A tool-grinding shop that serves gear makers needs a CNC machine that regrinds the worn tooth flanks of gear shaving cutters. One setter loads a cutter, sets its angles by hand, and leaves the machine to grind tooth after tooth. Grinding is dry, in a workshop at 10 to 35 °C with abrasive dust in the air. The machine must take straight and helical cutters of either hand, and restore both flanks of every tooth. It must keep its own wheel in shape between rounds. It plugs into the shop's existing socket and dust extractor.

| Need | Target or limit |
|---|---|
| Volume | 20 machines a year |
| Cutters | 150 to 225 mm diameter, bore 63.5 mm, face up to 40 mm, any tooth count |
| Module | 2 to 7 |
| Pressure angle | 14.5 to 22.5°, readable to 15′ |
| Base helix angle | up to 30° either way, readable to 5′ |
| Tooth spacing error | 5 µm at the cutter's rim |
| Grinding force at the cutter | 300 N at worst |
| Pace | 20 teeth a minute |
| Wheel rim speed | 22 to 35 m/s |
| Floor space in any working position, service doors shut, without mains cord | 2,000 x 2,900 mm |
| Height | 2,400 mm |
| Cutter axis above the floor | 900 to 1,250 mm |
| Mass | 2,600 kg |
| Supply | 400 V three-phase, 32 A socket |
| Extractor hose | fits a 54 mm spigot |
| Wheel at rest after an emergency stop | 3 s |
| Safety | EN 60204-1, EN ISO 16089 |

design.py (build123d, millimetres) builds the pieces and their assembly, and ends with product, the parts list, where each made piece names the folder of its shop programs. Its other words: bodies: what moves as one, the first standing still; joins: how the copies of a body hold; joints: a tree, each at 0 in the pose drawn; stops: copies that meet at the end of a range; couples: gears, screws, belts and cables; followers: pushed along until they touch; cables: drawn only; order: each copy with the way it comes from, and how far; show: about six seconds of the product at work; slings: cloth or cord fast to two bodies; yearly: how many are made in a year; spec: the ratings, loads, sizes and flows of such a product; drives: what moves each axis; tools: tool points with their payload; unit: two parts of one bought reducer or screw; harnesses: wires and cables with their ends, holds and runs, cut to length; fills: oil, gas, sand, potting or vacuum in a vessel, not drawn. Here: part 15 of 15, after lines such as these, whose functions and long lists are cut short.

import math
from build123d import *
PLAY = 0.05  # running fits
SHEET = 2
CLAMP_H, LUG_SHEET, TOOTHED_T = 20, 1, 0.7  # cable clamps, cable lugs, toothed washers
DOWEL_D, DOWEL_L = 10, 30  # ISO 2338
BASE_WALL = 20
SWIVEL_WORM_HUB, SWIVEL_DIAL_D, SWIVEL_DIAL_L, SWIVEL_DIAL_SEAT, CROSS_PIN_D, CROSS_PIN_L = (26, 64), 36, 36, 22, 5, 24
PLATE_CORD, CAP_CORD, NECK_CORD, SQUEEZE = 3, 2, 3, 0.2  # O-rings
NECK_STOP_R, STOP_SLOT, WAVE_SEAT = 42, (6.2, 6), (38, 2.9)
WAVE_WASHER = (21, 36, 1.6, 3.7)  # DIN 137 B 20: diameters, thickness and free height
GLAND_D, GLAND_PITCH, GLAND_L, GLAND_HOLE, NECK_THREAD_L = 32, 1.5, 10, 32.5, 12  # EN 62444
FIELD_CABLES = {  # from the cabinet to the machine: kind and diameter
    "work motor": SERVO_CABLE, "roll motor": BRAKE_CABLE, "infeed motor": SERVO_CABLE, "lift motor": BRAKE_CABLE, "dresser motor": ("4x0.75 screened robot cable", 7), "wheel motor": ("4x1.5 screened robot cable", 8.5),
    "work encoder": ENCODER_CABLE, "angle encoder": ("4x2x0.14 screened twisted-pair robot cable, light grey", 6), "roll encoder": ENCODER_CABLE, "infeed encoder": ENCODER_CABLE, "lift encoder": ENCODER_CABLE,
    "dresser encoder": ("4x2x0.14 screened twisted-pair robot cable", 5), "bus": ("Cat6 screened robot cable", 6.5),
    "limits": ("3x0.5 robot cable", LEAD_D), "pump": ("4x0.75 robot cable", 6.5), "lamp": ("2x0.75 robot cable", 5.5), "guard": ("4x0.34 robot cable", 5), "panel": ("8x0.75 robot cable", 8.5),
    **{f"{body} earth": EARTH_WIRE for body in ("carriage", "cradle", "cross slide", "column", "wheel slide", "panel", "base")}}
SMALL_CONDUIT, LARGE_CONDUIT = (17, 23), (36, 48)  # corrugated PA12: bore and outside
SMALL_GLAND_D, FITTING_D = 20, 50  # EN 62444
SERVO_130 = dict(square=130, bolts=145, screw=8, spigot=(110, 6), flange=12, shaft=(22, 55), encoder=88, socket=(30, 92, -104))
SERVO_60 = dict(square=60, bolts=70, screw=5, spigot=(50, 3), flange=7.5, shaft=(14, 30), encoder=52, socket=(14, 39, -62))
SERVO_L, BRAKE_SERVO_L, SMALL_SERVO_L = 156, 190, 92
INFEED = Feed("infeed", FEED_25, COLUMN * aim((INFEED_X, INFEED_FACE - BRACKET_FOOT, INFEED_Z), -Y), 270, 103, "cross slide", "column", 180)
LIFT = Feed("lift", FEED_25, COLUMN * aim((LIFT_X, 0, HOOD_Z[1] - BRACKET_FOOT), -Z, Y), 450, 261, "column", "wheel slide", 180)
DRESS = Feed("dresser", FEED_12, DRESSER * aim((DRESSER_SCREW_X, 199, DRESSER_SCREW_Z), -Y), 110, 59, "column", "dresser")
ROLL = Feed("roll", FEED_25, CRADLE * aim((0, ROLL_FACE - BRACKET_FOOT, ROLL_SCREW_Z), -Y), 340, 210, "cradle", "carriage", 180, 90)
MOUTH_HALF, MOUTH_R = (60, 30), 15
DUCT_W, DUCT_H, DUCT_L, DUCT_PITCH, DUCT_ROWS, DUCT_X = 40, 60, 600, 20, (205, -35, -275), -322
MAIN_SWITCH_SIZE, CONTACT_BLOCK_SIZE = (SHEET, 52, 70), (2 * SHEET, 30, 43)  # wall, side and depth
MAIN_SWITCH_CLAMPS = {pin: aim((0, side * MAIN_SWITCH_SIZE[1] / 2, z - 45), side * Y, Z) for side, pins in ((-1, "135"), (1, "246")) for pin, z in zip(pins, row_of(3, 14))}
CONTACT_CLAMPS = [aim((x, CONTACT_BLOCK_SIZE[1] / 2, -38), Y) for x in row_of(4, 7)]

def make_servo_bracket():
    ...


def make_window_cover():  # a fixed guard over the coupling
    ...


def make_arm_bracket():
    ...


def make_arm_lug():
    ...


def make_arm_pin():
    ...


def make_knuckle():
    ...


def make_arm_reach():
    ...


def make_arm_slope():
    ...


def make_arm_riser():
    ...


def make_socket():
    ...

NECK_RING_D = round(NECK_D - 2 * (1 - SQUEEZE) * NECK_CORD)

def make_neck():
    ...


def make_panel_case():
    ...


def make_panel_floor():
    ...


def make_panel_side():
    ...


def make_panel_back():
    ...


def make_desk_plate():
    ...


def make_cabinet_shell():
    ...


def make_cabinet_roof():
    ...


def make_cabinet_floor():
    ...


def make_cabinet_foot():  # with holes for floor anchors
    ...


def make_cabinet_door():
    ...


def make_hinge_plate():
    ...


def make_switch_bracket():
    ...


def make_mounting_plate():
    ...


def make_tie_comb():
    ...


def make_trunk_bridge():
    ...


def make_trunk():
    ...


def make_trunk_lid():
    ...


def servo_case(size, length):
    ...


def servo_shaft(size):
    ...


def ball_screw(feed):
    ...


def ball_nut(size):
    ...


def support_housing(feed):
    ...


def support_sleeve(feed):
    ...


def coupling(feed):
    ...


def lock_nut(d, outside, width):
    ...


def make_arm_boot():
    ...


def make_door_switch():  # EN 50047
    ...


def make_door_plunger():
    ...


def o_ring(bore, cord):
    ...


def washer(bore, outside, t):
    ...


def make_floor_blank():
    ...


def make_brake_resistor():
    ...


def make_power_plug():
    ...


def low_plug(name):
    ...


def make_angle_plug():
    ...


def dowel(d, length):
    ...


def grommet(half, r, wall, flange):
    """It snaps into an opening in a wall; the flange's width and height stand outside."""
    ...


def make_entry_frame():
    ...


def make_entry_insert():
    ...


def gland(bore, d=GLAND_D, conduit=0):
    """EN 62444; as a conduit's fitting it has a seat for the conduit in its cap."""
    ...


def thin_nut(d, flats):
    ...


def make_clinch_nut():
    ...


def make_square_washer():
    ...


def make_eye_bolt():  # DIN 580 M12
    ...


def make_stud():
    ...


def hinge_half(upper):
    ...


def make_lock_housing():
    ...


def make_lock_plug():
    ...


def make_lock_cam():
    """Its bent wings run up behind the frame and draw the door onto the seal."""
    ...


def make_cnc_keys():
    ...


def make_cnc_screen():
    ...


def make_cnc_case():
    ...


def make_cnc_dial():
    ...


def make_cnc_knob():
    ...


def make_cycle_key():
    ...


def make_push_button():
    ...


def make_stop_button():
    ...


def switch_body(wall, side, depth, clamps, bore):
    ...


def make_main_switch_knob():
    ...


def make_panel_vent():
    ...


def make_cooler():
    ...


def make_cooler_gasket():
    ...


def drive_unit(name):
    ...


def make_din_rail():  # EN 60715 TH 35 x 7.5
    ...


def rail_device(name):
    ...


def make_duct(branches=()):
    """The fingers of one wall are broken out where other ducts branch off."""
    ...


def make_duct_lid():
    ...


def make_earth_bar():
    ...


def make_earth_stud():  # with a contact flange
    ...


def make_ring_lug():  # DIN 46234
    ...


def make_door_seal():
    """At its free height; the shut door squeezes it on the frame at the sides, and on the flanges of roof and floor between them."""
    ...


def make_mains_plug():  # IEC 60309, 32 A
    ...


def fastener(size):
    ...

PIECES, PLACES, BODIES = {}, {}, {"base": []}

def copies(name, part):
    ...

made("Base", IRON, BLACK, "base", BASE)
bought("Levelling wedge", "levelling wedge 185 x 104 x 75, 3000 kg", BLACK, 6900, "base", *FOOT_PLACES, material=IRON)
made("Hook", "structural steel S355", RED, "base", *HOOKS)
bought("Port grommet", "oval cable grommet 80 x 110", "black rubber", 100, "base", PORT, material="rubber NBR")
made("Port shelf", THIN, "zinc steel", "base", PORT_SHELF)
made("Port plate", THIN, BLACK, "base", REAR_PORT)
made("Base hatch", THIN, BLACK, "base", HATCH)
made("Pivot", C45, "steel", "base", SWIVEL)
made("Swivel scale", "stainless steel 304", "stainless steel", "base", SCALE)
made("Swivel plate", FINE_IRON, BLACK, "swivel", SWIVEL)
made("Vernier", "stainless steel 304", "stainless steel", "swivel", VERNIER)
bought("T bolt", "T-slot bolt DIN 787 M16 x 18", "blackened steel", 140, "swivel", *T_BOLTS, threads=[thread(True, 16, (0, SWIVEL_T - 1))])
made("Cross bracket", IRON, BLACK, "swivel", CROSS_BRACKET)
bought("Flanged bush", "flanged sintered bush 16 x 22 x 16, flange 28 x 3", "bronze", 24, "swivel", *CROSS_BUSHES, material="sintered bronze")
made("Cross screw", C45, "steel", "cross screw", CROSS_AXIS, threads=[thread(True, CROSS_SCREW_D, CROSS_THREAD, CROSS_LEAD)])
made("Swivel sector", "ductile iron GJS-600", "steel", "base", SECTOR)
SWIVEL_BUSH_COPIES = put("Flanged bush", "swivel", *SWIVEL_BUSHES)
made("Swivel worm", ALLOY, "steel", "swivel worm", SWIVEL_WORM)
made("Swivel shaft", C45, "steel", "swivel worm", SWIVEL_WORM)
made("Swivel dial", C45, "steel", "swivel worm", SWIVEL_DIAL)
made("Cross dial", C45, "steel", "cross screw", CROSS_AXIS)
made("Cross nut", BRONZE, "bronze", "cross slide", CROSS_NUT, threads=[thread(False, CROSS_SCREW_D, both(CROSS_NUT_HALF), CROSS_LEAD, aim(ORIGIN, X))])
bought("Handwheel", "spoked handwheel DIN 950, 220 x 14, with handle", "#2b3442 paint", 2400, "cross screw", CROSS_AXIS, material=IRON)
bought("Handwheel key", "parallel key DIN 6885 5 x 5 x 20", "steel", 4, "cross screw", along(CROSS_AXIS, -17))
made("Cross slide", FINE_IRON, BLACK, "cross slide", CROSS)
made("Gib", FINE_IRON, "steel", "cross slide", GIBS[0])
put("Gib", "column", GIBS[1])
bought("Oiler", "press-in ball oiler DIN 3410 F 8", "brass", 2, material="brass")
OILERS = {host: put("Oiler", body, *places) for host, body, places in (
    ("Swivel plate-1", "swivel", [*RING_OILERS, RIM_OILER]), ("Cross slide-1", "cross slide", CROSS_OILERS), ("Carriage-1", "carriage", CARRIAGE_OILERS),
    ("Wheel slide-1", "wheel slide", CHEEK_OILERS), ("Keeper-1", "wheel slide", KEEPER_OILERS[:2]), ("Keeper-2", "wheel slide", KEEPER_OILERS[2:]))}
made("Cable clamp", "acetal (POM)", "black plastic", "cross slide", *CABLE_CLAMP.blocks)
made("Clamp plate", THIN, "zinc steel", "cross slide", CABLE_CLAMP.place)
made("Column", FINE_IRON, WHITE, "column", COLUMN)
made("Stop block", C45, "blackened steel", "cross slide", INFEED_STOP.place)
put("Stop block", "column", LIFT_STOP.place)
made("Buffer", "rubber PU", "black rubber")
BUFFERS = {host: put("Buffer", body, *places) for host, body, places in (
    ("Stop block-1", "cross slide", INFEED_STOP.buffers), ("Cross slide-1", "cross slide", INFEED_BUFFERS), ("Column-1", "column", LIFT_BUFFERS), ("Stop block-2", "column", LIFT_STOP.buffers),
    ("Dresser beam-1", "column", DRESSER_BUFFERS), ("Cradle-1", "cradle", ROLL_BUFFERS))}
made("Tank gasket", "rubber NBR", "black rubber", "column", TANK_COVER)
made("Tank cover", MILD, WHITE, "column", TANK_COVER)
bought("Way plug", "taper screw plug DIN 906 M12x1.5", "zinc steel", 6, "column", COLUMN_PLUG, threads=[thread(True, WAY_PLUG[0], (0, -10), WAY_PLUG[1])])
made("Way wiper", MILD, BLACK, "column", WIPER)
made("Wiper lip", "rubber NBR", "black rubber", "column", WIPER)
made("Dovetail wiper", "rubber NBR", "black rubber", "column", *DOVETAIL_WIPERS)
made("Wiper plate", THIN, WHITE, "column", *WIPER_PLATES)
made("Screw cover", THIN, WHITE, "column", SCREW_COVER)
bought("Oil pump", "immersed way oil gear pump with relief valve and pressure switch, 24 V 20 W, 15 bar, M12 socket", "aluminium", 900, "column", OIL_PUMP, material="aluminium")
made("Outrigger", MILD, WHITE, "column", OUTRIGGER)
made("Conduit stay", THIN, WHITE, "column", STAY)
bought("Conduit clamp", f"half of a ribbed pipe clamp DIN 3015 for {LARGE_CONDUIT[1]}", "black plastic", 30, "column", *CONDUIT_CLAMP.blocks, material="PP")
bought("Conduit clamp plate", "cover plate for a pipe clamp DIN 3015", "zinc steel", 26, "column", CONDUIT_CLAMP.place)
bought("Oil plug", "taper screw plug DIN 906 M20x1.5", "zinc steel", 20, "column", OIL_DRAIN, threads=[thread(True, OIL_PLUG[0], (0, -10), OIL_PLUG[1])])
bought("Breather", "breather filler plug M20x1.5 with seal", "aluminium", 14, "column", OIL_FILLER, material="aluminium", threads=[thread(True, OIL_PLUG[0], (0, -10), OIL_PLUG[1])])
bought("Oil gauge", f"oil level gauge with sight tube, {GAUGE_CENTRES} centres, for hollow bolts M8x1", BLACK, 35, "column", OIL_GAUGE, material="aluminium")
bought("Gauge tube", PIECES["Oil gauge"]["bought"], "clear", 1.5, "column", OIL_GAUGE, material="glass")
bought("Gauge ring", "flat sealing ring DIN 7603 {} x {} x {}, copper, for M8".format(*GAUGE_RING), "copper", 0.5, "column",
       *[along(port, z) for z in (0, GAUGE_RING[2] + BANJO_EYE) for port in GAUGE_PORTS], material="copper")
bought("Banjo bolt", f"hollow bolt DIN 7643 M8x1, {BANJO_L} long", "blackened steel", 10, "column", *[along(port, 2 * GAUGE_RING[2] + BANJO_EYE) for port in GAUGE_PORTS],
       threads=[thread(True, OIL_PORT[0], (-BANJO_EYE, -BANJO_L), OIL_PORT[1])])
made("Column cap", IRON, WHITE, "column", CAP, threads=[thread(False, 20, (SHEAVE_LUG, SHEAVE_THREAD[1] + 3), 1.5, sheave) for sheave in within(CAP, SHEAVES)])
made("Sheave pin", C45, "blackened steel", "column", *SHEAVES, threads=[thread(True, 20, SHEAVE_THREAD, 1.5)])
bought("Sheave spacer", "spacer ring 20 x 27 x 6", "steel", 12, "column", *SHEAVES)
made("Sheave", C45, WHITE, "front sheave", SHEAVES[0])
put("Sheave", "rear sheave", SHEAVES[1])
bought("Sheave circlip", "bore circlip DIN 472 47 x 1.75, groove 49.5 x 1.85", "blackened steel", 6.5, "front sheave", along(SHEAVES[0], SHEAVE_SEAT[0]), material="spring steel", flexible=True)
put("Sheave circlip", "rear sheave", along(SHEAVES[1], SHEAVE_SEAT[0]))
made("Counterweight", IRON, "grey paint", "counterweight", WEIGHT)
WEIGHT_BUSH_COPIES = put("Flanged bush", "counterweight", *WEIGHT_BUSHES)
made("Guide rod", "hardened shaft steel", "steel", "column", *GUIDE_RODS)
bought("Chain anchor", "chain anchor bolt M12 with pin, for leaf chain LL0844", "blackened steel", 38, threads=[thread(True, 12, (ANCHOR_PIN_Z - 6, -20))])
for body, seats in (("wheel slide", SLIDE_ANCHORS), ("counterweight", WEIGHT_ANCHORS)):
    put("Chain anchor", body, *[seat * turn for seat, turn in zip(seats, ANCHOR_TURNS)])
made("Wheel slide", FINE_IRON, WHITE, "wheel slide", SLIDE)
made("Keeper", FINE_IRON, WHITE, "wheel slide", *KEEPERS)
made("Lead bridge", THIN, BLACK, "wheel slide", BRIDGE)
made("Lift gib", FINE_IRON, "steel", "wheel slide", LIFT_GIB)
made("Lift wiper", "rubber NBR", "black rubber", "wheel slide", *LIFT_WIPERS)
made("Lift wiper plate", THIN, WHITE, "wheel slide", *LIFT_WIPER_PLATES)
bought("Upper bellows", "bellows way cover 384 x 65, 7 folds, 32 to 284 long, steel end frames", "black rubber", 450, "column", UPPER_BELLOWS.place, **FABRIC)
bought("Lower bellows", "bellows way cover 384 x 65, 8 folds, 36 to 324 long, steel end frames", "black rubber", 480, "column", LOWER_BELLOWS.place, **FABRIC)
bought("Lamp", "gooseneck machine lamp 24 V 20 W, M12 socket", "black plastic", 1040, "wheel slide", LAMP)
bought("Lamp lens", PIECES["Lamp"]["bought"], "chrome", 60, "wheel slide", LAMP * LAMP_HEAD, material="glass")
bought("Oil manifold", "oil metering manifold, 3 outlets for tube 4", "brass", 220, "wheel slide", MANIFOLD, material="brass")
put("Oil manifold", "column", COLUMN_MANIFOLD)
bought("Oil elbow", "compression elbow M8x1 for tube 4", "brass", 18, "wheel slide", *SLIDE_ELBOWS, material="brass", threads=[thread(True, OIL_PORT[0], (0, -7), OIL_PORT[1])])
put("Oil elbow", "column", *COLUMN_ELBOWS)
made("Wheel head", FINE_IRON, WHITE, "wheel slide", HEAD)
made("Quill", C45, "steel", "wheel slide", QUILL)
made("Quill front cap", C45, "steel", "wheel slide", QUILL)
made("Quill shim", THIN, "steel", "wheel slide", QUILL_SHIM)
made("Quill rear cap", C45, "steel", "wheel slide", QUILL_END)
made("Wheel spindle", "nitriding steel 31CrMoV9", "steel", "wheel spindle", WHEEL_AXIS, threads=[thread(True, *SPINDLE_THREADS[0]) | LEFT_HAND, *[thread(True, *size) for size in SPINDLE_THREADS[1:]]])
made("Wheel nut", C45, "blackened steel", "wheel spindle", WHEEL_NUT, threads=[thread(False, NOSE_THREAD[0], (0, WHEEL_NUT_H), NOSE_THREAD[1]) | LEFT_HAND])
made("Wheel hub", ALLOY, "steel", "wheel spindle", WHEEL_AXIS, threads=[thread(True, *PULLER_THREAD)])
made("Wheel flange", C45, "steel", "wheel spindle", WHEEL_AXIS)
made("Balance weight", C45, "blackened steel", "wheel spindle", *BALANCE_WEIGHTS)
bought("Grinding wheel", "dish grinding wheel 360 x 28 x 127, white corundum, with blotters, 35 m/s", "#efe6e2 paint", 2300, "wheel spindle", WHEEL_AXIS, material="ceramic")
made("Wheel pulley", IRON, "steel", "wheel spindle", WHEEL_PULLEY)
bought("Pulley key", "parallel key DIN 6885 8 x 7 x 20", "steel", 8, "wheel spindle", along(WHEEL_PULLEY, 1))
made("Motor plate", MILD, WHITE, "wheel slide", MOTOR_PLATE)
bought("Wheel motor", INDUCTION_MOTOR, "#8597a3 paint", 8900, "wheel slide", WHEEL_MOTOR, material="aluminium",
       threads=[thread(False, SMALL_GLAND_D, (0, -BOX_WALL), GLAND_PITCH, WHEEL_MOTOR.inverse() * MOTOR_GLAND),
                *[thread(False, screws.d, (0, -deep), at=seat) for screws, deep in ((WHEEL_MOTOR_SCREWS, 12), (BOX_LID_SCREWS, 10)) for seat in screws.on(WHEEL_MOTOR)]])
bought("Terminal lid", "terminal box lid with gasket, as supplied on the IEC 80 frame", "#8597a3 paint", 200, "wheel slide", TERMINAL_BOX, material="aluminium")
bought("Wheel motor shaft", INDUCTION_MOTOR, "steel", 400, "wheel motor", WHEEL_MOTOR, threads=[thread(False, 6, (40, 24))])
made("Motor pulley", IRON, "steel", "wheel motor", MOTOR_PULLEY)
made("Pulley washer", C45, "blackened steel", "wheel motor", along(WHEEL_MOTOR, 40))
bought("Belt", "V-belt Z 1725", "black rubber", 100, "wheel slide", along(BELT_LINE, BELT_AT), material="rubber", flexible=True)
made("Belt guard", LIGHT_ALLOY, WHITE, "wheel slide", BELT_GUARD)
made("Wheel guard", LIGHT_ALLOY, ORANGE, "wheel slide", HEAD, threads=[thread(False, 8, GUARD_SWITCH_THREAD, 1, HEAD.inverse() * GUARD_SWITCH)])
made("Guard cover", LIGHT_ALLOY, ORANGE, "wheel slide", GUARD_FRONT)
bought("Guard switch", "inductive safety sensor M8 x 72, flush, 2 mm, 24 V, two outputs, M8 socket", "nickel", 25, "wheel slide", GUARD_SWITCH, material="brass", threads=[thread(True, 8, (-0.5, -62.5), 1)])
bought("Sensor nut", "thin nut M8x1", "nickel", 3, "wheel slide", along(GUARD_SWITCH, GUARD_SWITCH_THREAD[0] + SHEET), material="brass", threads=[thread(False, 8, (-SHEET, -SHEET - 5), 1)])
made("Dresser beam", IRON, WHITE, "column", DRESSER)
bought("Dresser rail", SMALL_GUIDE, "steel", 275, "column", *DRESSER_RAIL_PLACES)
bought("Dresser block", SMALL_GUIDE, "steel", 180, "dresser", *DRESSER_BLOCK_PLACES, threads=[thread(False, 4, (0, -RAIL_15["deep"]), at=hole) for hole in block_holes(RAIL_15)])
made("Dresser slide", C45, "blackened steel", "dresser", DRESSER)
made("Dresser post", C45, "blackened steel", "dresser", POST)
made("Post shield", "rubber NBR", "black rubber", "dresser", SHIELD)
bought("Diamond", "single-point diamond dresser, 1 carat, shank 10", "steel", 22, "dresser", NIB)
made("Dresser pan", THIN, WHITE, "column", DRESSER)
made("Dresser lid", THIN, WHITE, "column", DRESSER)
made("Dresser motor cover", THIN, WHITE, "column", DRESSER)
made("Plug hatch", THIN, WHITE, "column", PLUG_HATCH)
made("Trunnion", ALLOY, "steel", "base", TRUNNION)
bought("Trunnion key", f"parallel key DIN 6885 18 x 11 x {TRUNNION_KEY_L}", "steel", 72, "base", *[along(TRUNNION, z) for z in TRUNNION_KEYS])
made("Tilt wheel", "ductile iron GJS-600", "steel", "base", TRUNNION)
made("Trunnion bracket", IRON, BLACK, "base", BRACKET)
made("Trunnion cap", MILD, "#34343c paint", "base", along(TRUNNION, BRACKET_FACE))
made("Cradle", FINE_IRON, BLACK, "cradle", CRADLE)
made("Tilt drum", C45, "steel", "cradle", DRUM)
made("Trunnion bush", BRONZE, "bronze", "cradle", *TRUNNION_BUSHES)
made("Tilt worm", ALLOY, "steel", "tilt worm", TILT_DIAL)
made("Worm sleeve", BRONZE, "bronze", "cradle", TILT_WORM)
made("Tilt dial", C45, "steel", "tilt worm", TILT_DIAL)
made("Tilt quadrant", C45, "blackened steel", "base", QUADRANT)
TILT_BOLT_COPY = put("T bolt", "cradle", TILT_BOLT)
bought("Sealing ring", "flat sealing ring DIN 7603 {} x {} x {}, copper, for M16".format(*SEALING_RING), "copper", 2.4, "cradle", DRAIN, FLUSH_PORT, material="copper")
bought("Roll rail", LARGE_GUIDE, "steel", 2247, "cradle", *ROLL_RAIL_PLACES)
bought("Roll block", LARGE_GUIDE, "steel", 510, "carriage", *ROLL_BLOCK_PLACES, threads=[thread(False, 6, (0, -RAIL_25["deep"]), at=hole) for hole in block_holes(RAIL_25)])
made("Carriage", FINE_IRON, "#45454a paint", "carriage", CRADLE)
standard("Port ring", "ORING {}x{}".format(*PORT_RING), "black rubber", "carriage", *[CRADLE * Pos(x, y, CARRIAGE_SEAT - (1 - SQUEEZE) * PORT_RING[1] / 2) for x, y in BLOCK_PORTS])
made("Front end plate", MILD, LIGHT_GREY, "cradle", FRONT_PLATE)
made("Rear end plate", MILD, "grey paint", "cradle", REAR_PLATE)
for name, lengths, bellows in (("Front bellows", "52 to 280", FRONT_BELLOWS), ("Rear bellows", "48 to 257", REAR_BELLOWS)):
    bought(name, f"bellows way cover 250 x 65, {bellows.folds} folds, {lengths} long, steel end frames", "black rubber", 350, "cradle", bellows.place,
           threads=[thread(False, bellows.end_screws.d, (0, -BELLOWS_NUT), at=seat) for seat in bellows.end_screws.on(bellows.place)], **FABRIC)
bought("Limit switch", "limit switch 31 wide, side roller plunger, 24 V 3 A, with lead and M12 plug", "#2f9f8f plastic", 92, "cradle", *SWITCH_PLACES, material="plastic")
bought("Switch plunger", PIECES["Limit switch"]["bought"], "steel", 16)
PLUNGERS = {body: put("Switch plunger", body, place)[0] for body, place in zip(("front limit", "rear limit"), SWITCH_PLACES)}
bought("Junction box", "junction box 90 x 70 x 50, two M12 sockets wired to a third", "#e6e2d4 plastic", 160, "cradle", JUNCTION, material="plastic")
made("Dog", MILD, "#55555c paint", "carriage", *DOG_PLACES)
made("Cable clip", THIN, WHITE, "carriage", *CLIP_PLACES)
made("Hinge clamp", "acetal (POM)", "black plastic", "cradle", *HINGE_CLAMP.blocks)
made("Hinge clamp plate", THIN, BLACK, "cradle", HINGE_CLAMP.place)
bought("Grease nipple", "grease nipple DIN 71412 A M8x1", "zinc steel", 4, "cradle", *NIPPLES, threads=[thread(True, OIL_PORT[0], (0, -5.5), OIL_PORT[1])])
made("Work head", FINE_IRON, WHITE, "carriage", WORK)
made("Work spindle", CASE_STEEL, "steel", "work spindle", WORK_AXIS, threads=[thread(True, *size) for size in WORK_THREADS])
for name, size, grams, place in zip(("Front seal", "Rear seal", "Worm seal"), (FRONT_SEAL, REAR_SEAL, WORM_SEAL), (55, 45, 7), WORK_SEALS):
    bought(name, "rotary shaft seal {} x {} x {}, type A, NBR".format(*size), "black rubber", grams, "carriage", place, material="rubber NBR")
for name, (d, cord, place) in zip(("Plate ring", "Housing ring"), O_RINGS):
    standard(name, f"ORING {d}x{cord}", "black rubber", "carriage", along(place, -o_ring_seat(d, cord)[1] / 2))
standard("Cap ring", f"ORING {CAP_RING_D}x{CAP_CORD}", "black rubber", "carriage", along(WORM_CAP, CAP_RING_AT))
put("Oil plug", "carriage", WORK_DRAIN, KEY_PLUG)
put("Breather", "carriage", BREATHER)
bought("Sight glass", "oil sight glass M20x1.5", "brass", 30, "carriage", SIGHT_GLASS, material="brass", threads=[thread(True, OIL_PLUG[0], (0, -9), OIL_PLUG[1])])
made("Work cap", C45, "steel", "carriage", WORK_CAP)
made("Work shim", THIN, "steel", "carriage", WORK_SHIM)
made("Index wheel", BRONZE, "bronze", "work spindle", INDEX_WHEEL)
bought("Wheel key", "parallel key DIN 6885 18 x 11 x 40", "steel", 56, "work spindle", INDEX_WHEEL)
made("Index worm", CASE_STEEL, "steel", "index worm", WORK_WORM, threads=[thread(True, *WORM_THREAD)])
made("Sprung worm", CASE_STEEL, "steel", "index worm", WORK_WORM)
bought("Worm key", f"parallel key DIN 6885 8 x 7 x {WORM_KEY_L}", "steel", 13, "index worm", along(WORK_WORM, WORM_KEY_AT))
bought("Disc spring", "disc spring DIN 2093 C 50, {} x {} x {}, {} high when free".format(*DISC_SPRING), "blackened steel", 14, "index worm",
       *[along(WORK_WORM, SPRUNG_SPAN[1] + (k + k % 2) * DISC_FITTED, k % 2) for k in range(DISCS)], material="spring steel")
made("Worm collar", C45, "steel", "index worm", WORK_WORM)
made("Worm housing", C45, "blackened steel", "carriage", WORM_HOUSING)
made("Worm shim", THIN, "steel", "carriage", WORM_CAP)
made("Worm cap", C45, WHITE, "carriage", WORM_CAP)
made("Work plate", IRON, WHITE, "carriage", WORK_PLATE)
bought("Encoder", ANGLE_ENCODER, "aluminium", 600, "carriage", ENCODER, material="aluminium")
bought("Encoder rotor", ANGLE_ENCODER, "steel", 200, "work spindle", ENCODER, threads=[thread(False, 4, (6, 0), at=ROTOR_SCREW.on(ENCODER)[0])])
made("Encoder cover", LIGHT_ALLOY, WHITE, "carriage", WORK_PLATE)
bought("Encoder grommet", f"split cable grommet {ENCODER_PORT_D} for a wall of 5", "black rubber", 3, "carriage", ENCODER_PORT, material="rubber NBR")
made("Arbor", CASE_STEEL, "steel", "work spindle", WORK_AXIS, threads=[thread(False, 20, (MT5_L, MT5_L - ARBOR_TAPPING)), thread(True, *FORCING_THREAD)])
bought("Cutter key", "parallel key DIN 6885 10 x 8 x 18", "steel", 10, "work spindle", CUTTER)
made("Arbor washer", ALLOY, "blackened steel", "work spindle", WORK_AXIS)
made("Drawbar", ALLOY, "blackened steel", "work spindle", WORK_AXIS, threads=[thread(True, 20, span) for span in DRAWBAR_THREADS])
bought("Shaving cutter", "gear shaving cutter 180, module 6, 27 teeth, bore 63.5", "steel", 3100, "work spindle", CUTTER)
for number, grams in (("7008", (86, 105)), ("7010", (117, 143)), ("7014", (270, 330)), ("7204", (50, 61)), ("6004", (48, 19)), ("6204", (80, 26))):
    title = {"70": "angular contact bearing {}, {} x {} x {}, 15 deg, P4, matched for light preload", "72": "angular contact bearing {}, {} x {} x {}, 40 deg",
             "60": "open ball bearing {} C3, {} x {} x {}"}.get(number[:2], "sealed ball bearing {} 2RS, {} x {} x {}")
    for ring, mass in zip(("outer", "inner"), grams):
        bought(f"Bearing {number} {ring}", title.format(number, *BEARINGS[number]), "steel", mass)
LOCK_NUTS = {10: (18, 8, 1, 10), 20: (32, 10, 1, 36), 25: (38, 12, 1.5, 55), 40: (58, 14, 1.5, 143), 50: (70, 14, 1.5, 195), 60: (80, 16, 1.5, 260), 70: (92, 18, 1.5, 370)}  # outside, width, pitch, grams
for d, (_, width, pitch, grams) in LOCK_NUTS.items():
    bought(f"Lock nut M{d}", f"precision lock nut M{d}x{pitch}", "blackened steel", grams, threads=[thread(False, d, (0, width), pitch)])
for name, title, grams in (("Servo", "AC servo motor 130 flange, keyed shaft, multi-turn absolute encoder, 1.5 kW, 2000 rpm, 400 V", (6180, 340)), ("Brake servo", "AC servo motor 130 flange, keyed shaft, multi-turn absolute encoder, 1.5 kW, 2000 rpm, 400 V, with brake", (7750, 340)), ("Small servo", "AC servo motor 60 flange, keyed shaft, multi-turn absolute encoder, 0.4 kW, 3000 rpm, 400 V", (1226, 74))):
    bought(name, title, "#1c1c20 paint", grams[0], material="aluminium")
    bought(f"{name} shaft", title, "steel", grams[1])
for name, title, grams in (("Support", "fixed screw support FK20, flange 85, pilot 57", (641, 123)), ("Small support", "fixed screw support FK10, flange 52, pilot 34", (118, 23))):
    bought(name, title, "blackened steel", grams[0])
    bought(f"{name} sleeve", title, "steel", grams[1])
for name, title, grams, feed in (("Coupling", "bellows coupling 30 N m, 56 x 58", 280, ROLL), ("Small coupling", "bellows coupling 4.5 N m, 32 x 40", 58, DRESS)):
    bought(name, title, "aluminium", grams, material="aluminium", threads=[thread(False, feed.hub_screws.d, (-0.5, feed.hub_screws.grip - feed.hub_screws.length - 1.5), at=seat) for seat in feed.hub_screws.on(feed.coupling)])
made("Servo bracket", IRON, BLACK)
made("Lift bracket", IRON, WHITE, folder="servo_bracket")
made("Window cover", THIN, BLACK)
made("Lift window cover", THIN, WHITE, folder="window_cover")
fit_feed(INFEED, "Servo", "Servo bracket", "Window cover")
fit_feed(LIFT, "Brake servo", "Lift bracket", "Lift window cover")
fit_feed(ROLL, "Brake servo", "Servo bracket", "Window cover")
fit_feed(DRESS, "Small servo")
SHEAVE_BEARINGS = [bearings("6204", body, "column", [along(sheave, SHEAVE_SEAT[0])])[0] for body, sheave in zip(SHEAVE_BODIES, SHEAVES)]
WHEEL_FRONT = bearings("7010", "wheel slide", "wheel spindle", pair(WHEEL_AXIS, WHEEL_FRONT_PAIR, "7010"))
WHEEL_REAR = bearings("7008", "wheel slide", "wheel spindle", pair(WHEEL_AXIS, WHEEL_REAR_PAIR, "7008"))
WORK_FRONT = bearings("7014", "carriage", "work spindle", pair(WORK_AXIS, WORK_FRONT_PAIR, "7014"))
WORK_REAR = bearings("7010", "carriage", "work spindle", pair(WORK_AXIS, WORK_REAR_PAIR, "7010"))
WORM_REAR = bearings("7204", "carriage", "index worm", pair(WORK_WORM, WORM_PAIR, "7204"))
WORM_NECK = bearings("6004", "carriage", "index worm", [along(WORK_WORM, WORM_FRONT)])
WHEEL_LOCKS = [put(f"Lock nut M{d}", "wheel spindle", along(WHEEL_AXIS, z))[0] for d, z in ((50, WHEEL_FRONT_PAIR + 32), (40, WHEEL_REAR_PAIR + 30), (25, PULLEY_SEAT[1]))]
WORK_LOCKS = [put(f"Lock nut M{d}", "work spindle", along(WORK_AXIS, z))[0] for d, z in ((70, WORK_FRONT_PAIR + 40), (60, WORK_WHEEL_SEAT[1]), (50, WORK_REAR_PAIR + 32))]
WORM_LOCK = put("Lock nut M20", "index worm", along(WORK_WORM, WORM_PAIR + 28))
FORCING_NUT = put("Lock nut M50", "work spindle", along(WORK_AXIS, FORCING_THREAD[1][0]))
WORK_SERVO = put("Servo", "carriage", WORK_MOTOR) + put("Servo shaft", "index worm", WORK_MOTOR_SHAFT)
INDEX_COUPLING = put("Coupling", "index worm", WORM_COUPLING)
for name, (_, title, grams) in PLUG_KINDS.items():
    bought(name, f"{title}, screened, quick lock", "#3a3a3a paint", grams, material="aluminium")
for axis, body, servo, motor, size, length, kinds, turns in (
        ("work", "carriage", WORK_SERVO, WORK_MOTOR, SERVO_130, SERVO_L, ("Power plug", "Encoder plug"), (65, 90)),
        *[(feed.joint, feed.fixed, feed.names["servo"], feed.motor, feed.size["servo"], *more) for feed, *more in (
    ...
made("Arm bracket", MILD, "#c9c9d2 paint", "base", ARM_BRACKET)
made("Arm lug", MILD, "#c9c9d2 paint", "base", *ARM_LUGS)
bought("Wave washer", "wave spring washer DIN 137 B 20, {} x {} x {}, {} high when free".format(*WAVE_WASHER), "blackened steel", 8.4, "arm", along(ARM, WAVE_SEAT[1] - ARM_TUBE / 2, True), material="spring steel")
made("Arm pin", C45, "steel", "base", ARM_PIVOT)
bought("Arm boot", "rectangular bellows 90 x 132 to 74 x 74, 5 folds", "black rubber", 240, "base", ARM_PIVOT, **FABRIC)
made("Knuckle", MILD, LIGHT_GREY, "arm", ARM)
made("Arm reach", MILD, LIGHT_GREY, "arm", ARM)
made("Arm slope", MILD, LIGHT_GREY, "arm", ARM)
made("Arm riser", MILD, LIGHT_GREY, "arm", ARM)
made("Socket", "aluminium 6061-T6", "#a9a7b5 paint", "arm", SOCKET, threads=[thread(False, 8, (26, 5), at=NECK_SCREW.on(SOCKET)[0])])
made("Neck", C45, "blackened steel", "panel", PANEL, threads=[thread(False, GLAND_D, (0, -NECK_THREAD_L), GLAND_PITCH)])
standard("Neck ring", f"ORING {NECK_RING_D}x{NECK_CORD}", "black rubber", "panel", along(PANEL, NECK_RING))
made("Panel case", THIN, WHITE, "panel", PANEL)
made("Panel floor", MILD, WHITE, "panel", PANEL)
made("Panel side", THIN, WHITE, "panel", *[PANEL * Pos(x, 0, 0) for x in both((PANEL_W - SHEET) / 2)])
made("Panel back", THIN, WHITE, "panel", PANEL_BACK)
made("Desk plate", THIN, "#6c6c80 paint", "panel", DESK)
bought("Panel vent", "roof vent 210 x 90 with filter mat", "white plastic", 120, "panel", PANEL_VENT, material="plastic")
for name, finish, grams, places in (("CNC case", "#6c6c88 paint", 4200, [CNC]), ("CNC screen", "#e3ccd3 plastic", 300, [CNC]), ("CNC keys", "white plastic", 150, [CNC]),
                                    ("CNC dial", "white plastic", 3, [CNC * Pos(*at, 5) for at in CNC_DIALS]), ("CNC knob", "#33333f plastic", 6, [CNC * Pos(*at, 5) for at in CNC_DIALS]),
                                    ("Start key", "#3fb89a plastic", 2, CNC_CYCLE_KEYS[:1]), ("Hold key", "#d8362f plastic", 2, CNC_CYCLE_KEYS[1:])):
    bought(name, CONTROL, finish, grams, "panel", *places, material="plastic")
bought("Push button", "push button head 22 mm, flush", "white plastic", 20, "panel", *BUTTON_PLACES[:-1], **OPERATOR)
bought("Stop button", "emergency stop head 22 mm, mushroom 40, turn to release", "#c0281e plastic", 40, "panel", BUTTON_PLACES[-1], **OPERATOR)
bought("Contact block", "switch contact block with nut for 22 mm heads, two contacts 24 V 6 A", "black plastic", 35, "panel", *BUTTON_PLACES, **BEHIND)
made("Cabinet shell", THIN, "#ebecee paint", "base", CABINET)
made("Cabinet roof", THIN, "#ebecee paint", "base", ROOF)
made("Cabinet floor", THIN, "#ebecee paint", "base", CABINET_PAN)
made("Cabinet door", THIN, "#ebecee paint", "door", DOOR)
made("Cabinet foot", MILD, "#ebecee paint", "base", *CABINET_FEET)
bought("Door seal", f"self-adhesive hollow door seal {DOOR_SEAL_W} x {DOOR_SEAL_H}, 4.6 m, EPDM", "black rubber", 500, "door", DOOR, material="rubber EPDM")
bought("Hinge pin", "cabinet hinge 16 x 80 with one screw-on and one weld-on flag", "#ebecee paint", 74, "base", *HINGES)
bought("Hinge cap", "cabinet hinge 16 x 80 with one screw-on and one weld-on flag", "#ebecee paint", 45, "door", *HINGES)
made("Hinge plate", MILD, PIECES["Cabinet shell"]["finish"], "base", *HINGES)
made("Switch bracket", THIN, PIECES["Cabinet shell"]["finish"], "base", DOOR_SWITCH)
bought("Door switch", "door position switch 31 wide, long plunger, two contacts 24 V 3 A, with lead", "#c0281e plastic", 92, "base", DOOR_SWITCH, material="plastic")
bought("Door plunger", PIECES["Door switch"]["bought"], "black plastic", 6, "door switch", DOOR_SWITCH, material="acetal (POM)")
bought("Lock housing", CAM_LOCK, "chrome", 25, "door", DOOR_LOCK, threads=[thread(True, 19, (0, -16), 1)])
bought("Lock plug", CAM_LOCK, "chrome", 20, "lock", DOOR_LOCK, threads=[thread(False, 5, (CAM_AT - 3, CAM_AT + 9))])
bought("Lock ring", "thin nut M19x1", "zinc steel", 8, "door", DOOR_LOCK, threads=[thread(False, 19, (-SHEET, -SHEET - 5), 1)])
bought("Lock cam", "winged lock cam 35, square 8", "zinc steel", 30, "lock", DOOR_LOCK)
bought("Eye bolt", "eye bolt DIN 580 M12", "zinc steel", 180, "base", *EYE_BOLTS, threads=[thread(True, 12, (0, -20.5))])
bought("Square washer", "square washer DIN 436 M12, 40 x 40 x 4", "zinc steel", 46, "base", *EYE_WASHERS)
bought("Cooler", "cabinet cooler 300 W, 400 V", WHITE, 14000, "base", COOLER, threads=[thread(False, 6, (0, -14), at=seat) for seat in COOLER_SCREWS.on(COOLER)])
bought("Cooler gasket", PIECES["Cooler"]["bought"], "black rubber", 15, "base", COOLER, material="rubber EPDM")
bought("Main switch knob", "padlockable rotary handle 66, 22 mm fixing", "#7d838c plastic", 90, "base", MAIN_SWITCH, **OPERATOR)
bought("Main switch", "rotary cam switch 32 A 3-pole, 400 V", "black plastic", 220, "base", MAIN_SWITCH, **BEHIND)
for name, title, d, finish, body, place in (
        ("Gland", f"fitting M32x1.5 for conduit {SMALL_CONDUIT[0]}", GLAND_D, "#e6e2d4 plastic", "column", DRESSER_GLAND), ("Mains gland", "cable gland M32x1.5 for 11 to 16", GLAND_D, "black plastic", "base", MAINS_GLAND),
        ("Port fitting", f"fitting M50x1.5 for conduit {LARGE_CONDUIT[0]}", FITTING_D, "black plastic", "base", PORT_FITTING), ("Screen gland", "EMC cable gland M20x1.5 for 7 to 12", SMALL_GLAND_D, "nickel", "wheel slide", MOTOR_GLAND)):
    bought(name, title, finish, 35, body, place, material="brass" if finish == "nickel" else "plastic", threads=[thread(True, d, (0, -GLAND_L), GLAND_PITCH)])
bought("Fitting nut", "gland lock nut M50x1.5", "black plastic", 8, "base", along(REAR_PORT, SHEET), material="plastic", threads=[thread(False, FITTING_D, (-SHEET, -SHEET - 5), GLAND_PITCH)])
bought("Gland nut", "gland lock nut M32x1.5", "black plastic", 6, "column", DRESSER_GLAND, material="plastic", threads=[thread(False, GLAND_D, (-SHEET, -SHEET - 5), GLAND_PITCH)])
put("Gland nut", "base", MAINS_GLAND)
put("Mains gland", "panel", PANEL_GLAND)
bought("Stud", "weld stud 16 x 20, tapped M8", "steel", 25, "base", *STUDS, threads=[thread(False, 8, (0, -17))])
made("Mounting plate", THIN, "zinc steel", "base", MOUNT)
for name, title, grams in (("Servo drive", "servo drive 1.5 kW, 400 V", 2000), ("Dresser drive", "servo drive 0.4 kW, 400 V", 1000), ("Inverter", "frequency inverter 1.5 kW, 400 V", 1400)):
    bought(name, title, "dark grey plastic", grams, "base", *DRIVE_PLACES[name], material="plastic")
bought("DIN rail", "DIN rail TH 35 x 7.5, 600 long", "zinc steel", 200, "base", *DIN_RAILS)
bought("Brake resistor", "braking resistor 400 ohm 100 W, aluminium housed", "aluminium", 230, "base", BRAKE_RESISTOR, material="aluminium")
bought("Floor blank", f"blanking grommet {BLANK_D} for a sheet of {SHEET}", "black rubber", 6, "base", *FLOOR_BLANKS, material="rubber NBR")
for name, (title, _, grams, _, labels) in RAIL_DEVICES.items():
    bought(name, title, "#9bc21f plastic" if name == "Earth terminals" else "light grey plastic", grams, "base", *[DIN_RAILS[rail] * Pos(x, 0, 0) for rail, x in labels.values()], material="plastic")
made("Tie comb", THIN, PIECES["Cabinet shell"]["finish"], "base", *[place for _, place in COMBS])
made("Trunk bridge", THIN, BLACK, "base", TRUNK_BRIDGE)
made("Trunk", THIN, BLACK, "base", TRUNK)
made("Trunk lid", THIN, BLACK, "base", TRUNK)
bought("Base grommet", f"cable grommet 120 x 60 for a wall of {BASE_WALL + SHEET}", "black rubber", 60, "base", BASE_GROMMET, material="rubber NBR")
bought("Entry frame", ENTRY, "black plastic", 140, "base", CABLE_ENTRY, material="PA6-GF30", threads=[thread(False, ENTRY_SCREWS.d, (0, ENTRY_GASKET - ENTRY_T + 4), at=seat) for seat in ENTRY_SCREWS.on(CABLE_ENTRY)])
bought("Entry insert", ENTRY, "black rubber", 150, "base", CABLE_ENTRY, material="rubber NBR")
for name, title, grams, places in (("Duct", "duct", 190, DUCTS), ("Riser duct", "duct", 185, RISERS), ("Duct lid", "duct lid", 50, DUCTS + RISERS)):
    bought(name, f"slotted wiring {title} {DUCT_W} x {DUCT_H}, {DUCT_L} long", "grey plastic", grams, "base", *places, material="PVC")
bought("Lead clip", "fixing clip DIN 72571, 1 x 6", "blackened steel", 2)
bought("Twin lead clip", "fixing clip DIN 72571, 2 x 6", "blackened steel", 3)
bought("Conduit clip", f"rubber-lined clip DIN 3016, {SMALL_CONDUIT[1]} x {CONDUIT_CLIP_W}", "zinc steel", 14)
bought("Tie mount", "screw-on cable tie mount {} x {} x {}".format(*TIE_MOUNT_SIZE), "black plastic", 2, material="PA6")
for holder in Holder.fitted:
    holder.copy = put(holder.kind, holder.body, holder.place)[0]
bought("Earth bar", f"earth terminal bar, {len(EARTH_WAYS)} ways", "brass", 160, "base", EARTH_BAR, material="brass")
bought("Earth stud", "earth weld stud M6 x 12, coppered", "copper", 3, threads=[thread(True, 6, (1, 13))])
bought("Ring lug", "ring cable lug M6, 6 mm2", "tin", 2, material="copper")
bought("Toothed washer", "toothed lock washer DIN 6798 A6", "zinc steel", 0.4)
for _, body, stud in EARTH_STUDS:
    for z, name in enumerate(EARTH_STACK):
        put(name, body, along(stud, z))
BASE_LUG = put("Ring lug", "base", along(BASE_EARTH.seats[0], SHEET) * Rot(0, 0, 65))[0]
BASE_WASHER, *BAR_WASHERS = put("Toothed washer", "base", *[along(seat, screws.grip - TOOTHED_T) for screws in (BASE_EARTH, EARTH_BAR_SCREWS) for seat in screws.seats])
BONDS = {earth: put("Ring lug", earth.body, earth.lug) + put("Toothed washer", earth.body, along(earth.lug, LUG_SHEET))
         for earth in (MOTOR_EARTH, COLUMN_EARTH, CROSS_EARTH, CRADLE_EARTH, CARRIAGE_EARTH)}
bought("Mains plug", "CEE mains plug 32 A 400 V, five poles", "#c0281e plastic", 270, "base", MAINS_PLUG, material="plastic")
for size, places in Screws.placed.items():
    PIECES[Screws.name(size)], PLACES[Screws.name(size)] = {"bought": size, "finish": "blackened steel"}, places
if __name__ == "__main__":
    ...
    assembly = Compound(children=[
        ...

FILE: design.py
        *[place * part for place, part in copies("Lock nut M20", lock_nut(20, *LOCK_NUTS[20][:2]))],  # Lock nut M20
        PLACES["Lock nut M25"][0] * lock_nut(25, *LOCK_NUTS[25][:2]),  # Lock nut M25-1
        PLACES["Lock nut M40"][0] * lock_nut(40, *LOCK_NUTS[40][:2]),  # Lock nut M40-1
        *[place * part for place, part in copies("Lock nut M50", lock_nut(50, *LOCK_NUTS[50][:2]))],  # Lock nut M50
        PLACES["Lock nut M60"][0] * lock_nut(60, *LOCK_NUTS[60][:2]),  # Lock nut M60-1
        PLACES["Lock nut M70"][0] * lock_nut(70, *LOCK_NUTS[70][:2]),  # Lock nut M70-1
        *[place * part for place, part in copies("Servo", servo_case(SERVO_130, SERVO_L))],  # Servo
        *[place * part for place, part in copies("Servo shaft", servo_shaft(SERVO_130))],  # Servo shaft
        *[place * part for place, part in copies("Brake servo", servo_case(SERVO_130, BRAKE_SERVO_L))],  # Brake servo
        *[place * part for place, part in copies("Brake servo shaft", servo_shaft(SERVO_130))],  # Brake servo shaft
        PLACES["Small servo"][0] * servo_case(SERVO_60, SMALL_SERVO_L),  # Small servo-1
        PLACES["Small servo shaft"][0] * servo_shaft(SERVO_60),  # Small servo shaft-1
        *[place * part for place, part in copies("Support", support_housing(ROLL))],  # Support
        *[place * part for place, part in copies("Support sleeve", support_sleeve(ROLL))],  # Support sleeve
        PLACES["Small support"][0] * support_housing(DRESS),  # Small support-1
        PLACES["Small support sleeve"][0] * support_sleeve(DRESS),  # Small support sleeve-1
        *[place * part for place, part in copies("Coupling", coupling(ROLL))],  # Coupling
        PLACES["Small coupling"][0] * coupling(DRESS),  # Small coupling-1
        *[place * part for place, part in copies("Servo bracket", make_servo_bracket())],  # Servo bracket
        PLACES["Lift bracket"][0] * make_servo_bracket(),  # Lift bracket-1
        *[place * part for place, part in copies("Window cover", make_window_cover())],  # Window cover
        PLACES["Lift window cover"][0] * make_window_cover(),  # Lift window cover-1
        PLACES["Infeed screw"][0] * ball_screw(INFEED),  # Infeed screw-1
        PLACES["Infeed nut"][0] * ball_nut(INFEED.size),  # Infeed nut-1
        PLACES["Lift screw"][0] * ball_screw(LIFT),  # Lift screw-1
        PLACES["Lift nut"][0] * ball_nut(LIFT.size),  # Lift nut-1
        PLACES["Roll screw"][0] * ball_screw(ROLL),  # Roll screw-1
        PLACES["Roll nut"][0] * ball_nut(ROLL.size),  # Roll nut-1
        PLACES["Dresser screw"][0] * ball_screw(DRESS),  # Dresser screw-1
        PLACES["Dresser nut"][0] * ball_nut(DRESS.size),  # Dresser nut-1
        PLACES["Power plug"][0] * make_power_plug(),  # Power plug-1
        *[place * part for place, part in copies("Angle plug", make_angle_plug())],  # Angle plug
        *[place * part for place, part in copies("Encoder plug", low_plug("Encoder plug"))],  # Encoder plug
        PLACES["Small power plug"][0] * low_plug("Small power plug"),  # Small power plug-1
        PLACES["Small encoder plug"][0] * low_plug("Small encoder plug"),  # Small encoder plug-1
        PLACES["Arm bracket"][0] * make_arm_bracket(),  # Arm bracket-1
        *[place * part for place, part in copies("Arm lug", make_arm_lug())],  # Arm lug
        PLACES["Wave washer"][0] * washer(*WAVE_WASHER[:2], WAVE_SEAT[1] + PLAY),  # Wave washer-1
        PLACES["Arm pin"][0] * make_arm_pin(),  # Arm pin-1
        PLACES["Arm boot"][0] * make_arm_boot(),  # Arm boot-1
        PLACES["Knuckle"][0] * make_knuckle(),  # Knuckle-1
        PLACES["Arm reach"][0] * make_arm_reach(),  # Arm reach-1
        PLACES["Arm slope"][0] * make_arm_slope(),  # Arm slope-1
        PLACES["Arm riser"][0] * make_arm_riser(),  # Arm riser-1
        PLACES["Socket"][0] * make_socket(),  # Socket-1
        PLACES["Neck"][0] * make_neck(),  # Neck-1
        PLACES["Neck ring"][0] * o_ring(NECK_RING_D, NECK_CORD),  # Neck ring-1
        PLACES["Panel case"][0] * make_panel_case(),  # Panel case-1
        PLACES["Panel floor"][0] * make_panel_floor(),  # Panel floor-1
        *[place * part for place, part in copies("Panel side", make_panel_side())],  # Panel side
        PLACES["Panel back"][0] * make_panel_back(),  # Panel back-1
        PLACES["Desk plate"][0] * make_desk_plate(),  # Desk plate-1
        PLACES["Panel vent"][0] * make_panel_vent(),  # Panel vent-1
        PLACES["CNC case"][0] * make_cnc_case(),  # CNC case-1
        PLACES["CNC screen"][0] * make_cnc_screen(),  # CNC screen-1
        PLACES["CNC keys"][0] * make_cnc_keys(),  # CNC keys-1
        *[place * part for place, part in copies("CNC dial", make_cnc_dial())],  # CNC dial
        *[place * part for place, part in copies("CNC knob", make_cnc_knob())],  # CNC knob
        PLACES["Start key"][0] * make_cycle_key(),  # Start key-1
        PLACES["Hold key"][0] * make_cycle_key(),  # Hold key-1
        *[place * part for place, part in copies("Push button", make_push_button())],  # Push button
        PLACES["Stop button"][0] * make_stop_button(),  # Stop button-1
        *[place * part for place, part in copies("Contact block", switch_body(*CONTACT_BLOCK_SIZE, CONTACT_CLAMPS, 3))],  # Contact block
        PLACES["Cabinet shell"][0] * make_cabinet_shell(),  # Cabinet shell-1
        PLACES["Cabinet roof"][0] * make_cabinet_roof(),  # Cabinet roof-1
        PLACES["Cabinet floor"][0] * make_cabinet_floor(),  # Cabinet floor-1
        PLACES["Cabinet door"][0] * make_cabinet_door(),  # Cabinet door-1
        *[place * part for place, part in copies("Cabinet foot", make_cabinet_foot())],  # Cabinet foot
        PLACES["Door seal"][0] * make_door_seal(),  # Door seal-1
        *[place * part for place, part in copies("Hinge pin", hinge_half(False))],  # Hinge pin
        *[place * part for place, part in copies("Hinge cap", hinge_half(True))],  # Hinge cap
        *[place * part for place, part in copies("Hinge plate", make_hinge_plate())],  # Hinge plate
        PLACES["Switch bracket"][0] * make_switch_bracket(),  # Switch bracket-1
        PLACES["Door switch"][0] * make_door_switch(),  # Door switch-1
        PLACES["Door plunger"][0] * make_door_plunger(),  # Door plunger-1
        PLACES["Lock housing"][0] * make_lock_housing(),  # Lock housing-1
        PLACES["Lock plug"][0] * make_lock_plug(),  # Lock plug-1
        PLACES["Lock ring"][0] * thin_nut(19, 24),  # Lock ring-1
        PLACES["Lock cam"][0] * make_lock_cam(),  # Lock cam-1
        *[place * part for place, part in copies("Eye bolt", make_eye_bolt())],  # Eye bolt
        *[place * part for place, part in copies("Square washer", make_square_washer())],  # Square washer
        PLACES["Cooler"][0] * make_cooler(),  # Cooler-1
        PLACES["Cooler gasket"][0] * make_cooler_gasket(),  # Cooler gasket-1
        PLACES["Main switch knob"][0] * make_main_switch_knob(),  # Main switch knob-1
        PLACES["Main switch"][0] * switch_body(*MAIN_SWITCH_SIZE, MAIN_SWITCH_CLAMPS.values(), 5),  # Main switch-1
        PLACES["Gland"][0] * gland(SMALL_CONDUIT[0], GLAND_D, SMALL_CONDUIT[1]),  # Gland-1
        PLACES["Port fitting"][0] * gland(LARGE_CONDUIT[0], FITTING_D, LARGE_CONDUIT[1]),  # Port fitting-1
        PLACES["Fitting nut"][0] * thin_nut(FITTING_D, 60),  # Fitting nut-1
        PLACES["Screen gland"][0] * gland(FIELD_CABLES["wheel motor"][1], SMALL_GLAND_D),  # Screen gland-1
        *[place * part for place, part in copies("Mains gland", gland(14))],  # Mains gland
        *[place * part for place, part in copies("Gland nut", thin_nut(GLAND_D, 38))],  # Gland nut
        *[place * part for place, part in copies("Stud", make_stud())],  # Stud
        PLACES["Mounting plate"][0] * make_mounting_plate(),  # Mounting plate-1
        *[place * part for place, part in copies("Servo drive", drive_unit("Servo drive"))],  # Servo drive
        PLACES["Dresser drive"][0] * drive_unit("Dresser drive"),  # Dresser drive-1
        PLACES["Inverter"][0] * drive_unit("Inverter"),  # Inverter-1
        *[place * part for place, part in copies("DIN rail", make_din_rail())],  # DIN rail
        PLACES["Brake resistor"][0] * make_brake_resistor(),  # Brake resistor-1
        *[place * part for place, part in copies("Floor blank", make_floor_blank())],  # Floor blank
        PLACES["Breaker"][0] * rail_device("Breaker"),  # Breaker-1
        *[place * part for place, part in copies("Small breaker", rail_device("Small breaker"))],  # Small breaker
        *[place * part for place, part in copies("Servo breaker", rail_device("Servo breaker"))],  # Servo breaker
        PLACES["Wheel breaker"][0] * rail_device("Wheel breaker"),  # Wheel breaker-1
        *[place * part for place, part in copies("Control breaker", rail_device("Control breaker"))],  # Control breaker
        *[place * part for place, part in copies("Contactor", rail_device("Contactor"))],  # Contactor
        PLACES["Power supply"][0] * rail_device("Power supply"),  # Power supply-1
        PLACES["Safety relay"][0] * rail_device("Safety relay"),  # Safety relay-1
        PLACES["IO module"][0] * rail_device("IO module"),  # IO module-1
        *[place * part for place, part in copies("Interface relay", rail_device("Interface relay"))],  # Interface relay
        PLACES["Mains filter"][0] * rail_device("Mains filter"),  # Mains filter-1
        *[place * part for place, part in copies("Distribution block", rail_device("Distribution block"))],  # Distribution block
        PLACES["Terminal strip"][0] * rail_device("Terminal strip"),  # Terminal strip-1
        PLACES["Earth terminals"][0] * rail_device("Earth terminals"),  # Earth terminals-1
        PLACES["Mains terminals"][0] * rail_device("Mains terminals"),  # Mains terminals-1
        *[place * part for place, part in copies("Tie comb", make_tie_comb())],  # Tie comb
        PLACES["Trunk bridge"][0] * make_trunk_bridge(),  # Trunk bridge-1
        PLACES["Trunk"][0] * make_trunk(),  # Trunk-1
        PLACES["Trunk lid"][0] * make_trunk_lid(),  # Trunk lid-1
        PLACES["Base grommet"][0] * grommet(MOUTH_HALF, MOUTH_R, BASE_WALL + SHEET, (5, 4)),  # Base grommet-1
        PLACES["Entry frame"][0] * make_entry_frame(),  # Entry frame-1
        PLACES["Entry insert"][0] * make_entry_insert(),  # Entry insert-1
        *[place * part for place, part in copies("Duct", make_duct())],  # Duct
        *[place * part for place, part in copies("Riser duct", make_duct(DUCT_ROWS))],  # Riser duct
        *[place * part for place, part in copies("Duct lid", make_duct_lid())],  # Duct lid
        PLACES["Earth bar"][0] * make_earth_bar(),  # Earth bar-1
        *[place * part for place, part in copies("Earth stud", make_earth_stud())],  # Earth stud
        *[place * part for place, part in copies("Ring lug", make_ring_lug())],  # Ring lug
        *[place * part for place, part in copies("Toothed washer", washer(6.4, 11, TOOTHED_T))],  # Toothed washer
        PLACES["Mains plug"][0] * make_mains_plug(),  # Mains plug-1
        *[place * part for place, part in copies("Hex bolt M12x40", fastener("ISO4017 M12x40"))],  # Hex bolt M12x40
        *[place * part for place, part in copies("Button screw M4x10", fastener("ISO7380 M4x10"))],  # Button screw M4x10
        *[place * part for place, part in copies("Nut M16", fastener("ISO4032 M16"))],  # Nut M16
        *[place * part for place, part in copies("Cap screw M10x40", fastener("ISO4762 M10x40"))],  # Cap screw M10x40
        *[place * part for place, part in copies("Dowel 10x30", dowel(DOWEL_D, DOWEL_L))],  # Dowel 10x30
        *[place * part for place, part in copies("Dowel 5x24", dowel(CROSS_PIN_D, CROSS_PIN_L))],  # Dowel 5x24
        *[place * part for place, part in copies("Cap screw M8x30", fastener("ISO4762 M8x30"))],  # Cap screw M8x30
        *[place * part for place, part in copies("Set screw M8x40", fastener("ISO4026 M8x40"))],  # Set screw M8x40
        *[place * part for place, part in copies("Nut M8", fastener("ISO4032 M8"))],  # Nut M8
        *[place * part for place, part in copies("Cap screw M8x35", fastener("ISO4762 M8x35"))],  # Cap screw M8x35
        *[place * part for place, part in copies("Nut M12", fastener("ISO4032 M12"))],  # Nut M12

        *[place * part for place, part in copies("Button screw M6x12", fastener("ISO7380 M6x12"))],  # Button screw M6x12
        *[place * part for place, part in copies("Cap screw M6x40", fastener("ISO4762 M6x40"))],  # Cap screw M6x40
        *[place * part for place, part in copies("Cap screw M6x75", fastener("ISO4762 M6x75"))],  # Cap screw M6x75
        *[place * part for place, part in copies("Cap screw M6x16", fastener("ISO4762 M6x16"))],  # Cap screw M6x16
        *[place * part for place, part in copies("Cap screw M6x20", fastener("ISO4762 M6x20"))],  # Cap screw M6x20
        *[place * part for place, part in copies("Cap screw M6x35", fastener("ISO4762 M6x35"))],  # Cap screw M6x35
        *[place * part for place, part in copies("Cap screw M8x25", fastener("ISO4762 M8x25"))],  # Cap screw M8x25
        *[place * part for place, part in copies("Cap screw M12x30", fastener("ISO4762 M12x30"))],  # Cap screw M12x30
        *[place * part for place, part in copies("Cap screw M5x25", fastener("ISO4762 M5x25"))],  # Cap screw M5x25
        *[place * part for place, part in copies("Button screw M4x12", fastener("ISO7380 M4x12"))],  # Button screw M4x12
        *[place * part for place, part in copies("Button screw M5x10", fastener("ISO7380 M5x10"))],  # Button screw M5x10
        *[place * part for place, part in copies("Cap screw M12x60", fastener("ISO4762 M12x60"))],  # Cap screw M12x60
        *[place * part for place, part in copies("Cap screw M8x20", fastener("ISO4762 M8x20"))],  # Cap screw M8x20
        *[place * part for place, part in copies("Cap screw M5x16", fastener("ISO4762 M5x16"))],  # Cap screw M5x16
        *[place * part for place, part in copies("Button screw M5x12", fastener("ISO7380 M5x12"))],  # Button screw M5x12
        PLACES["Hex bolt M12x16"][0] * fastener("ISO4017 M12x16"),  # Hex bolt M12x16-1
        *[place * part for place, part in copies("Cap screw M10x30", fastener("ISO4762 M10x30"))],  # Cap screw M10x30
        *[place * part for place, part in copies("Set screw M8x30", fastener("ISO4026 M8x30"))],  # Set screw M8x30
        *[place * part for place, part in copies("Cap screw M12x50", fastener("ISO4762 M12x50"))],  # Cap screw M12x50
        *[place * part for place, part in copies("Set screw M12x20", fastener("ISO4026 M12x20"))],  # Set screw M12x20
        *[place * part for place, part in copies("Cap screw M10x25", fastener("ISO4762 M10x25"))],  # Cap screw M10x25
        *[place * part for place, part in copies("Cap screw M6x25", fastener("ISO4762 M6x25"))],  # Cap screw M6x25
        *[place * part for place, part in copies("Set screw M6x10", fastener("ISO4026 M6x10"))],  # Set screw M6x10
        *[place * part for place, part in copies("Cap screw M4x20", fastener("ISO4762 M4x20"))],  # Cap screw M4x20
        *[place * part for place, part in copies("Cap screw M4x12", fastener("ISO4762 M4x12"))],  # Cap screw M4x12
        *[place * part for place, part in copies("Set screw M6x12", fastener("ISO4026 M6x12"))],  # Set screw M6x12
        *[place * part for place, part in copies("Cap screw M8x12", fastener("ISO4762 M8x12"))],  # Cap screw M8x12
        *[place * part for place, part in copies("Cap screw M12x40", fastener("ISO4762 M12x40"))],  # Cap screw M12x40
        PLACES["Set screw M8x16"][0] * fastener("ISO4026 M8x16"),  # Set screw M8x16-1
        *[place * part for place, part in copies("Cap screw M12x35", fastener("ISO4762 M12x35"))],  # Cap screw M12x35
        *[place * part for place, part in copies("Hex bolt M16x20", fastener("ISO4017 M16x20"))],  # Hex bolt M16x20
        *[place * part for place, part in copies("Cap screw M4x30", fastener("ISO4762 M4x30"))],  # Cap screw M4x30
        PLACES["Set screw M4x6"][0] * fastener("ISO4026 M4x6"),  # Set screw M4x6-1
        PLACES["Nut M30"][0] * fastener("ISO4032 M30"),  # Nut M30-1
        PLACES["Nut M20"][0] * fastener("ISO4032 M20"),  # Nut M20-1
        *[place * part for place, part in copies("Cap screw M8x16", fastener("ISO4762 M8x16"))],  # Cap screw M8x16
        *[place * part for place, part in copies("Set screw M8x10", fastener("ISO4026 M8x10"))],  # Set screw M8x10
        PLACES["Set screw M8x35"][0] * fastener("ISO4026 M8x35"),  # Set screw M8x35-1
        *[place * part for place, part in copies("Clinch nut M4", make_clinch_nut())],  # Clinch nut M4
        *[place * part for place, part in copies("Nut M6", fastener("ISO4032 M6"))],  # Nut M6
    ])
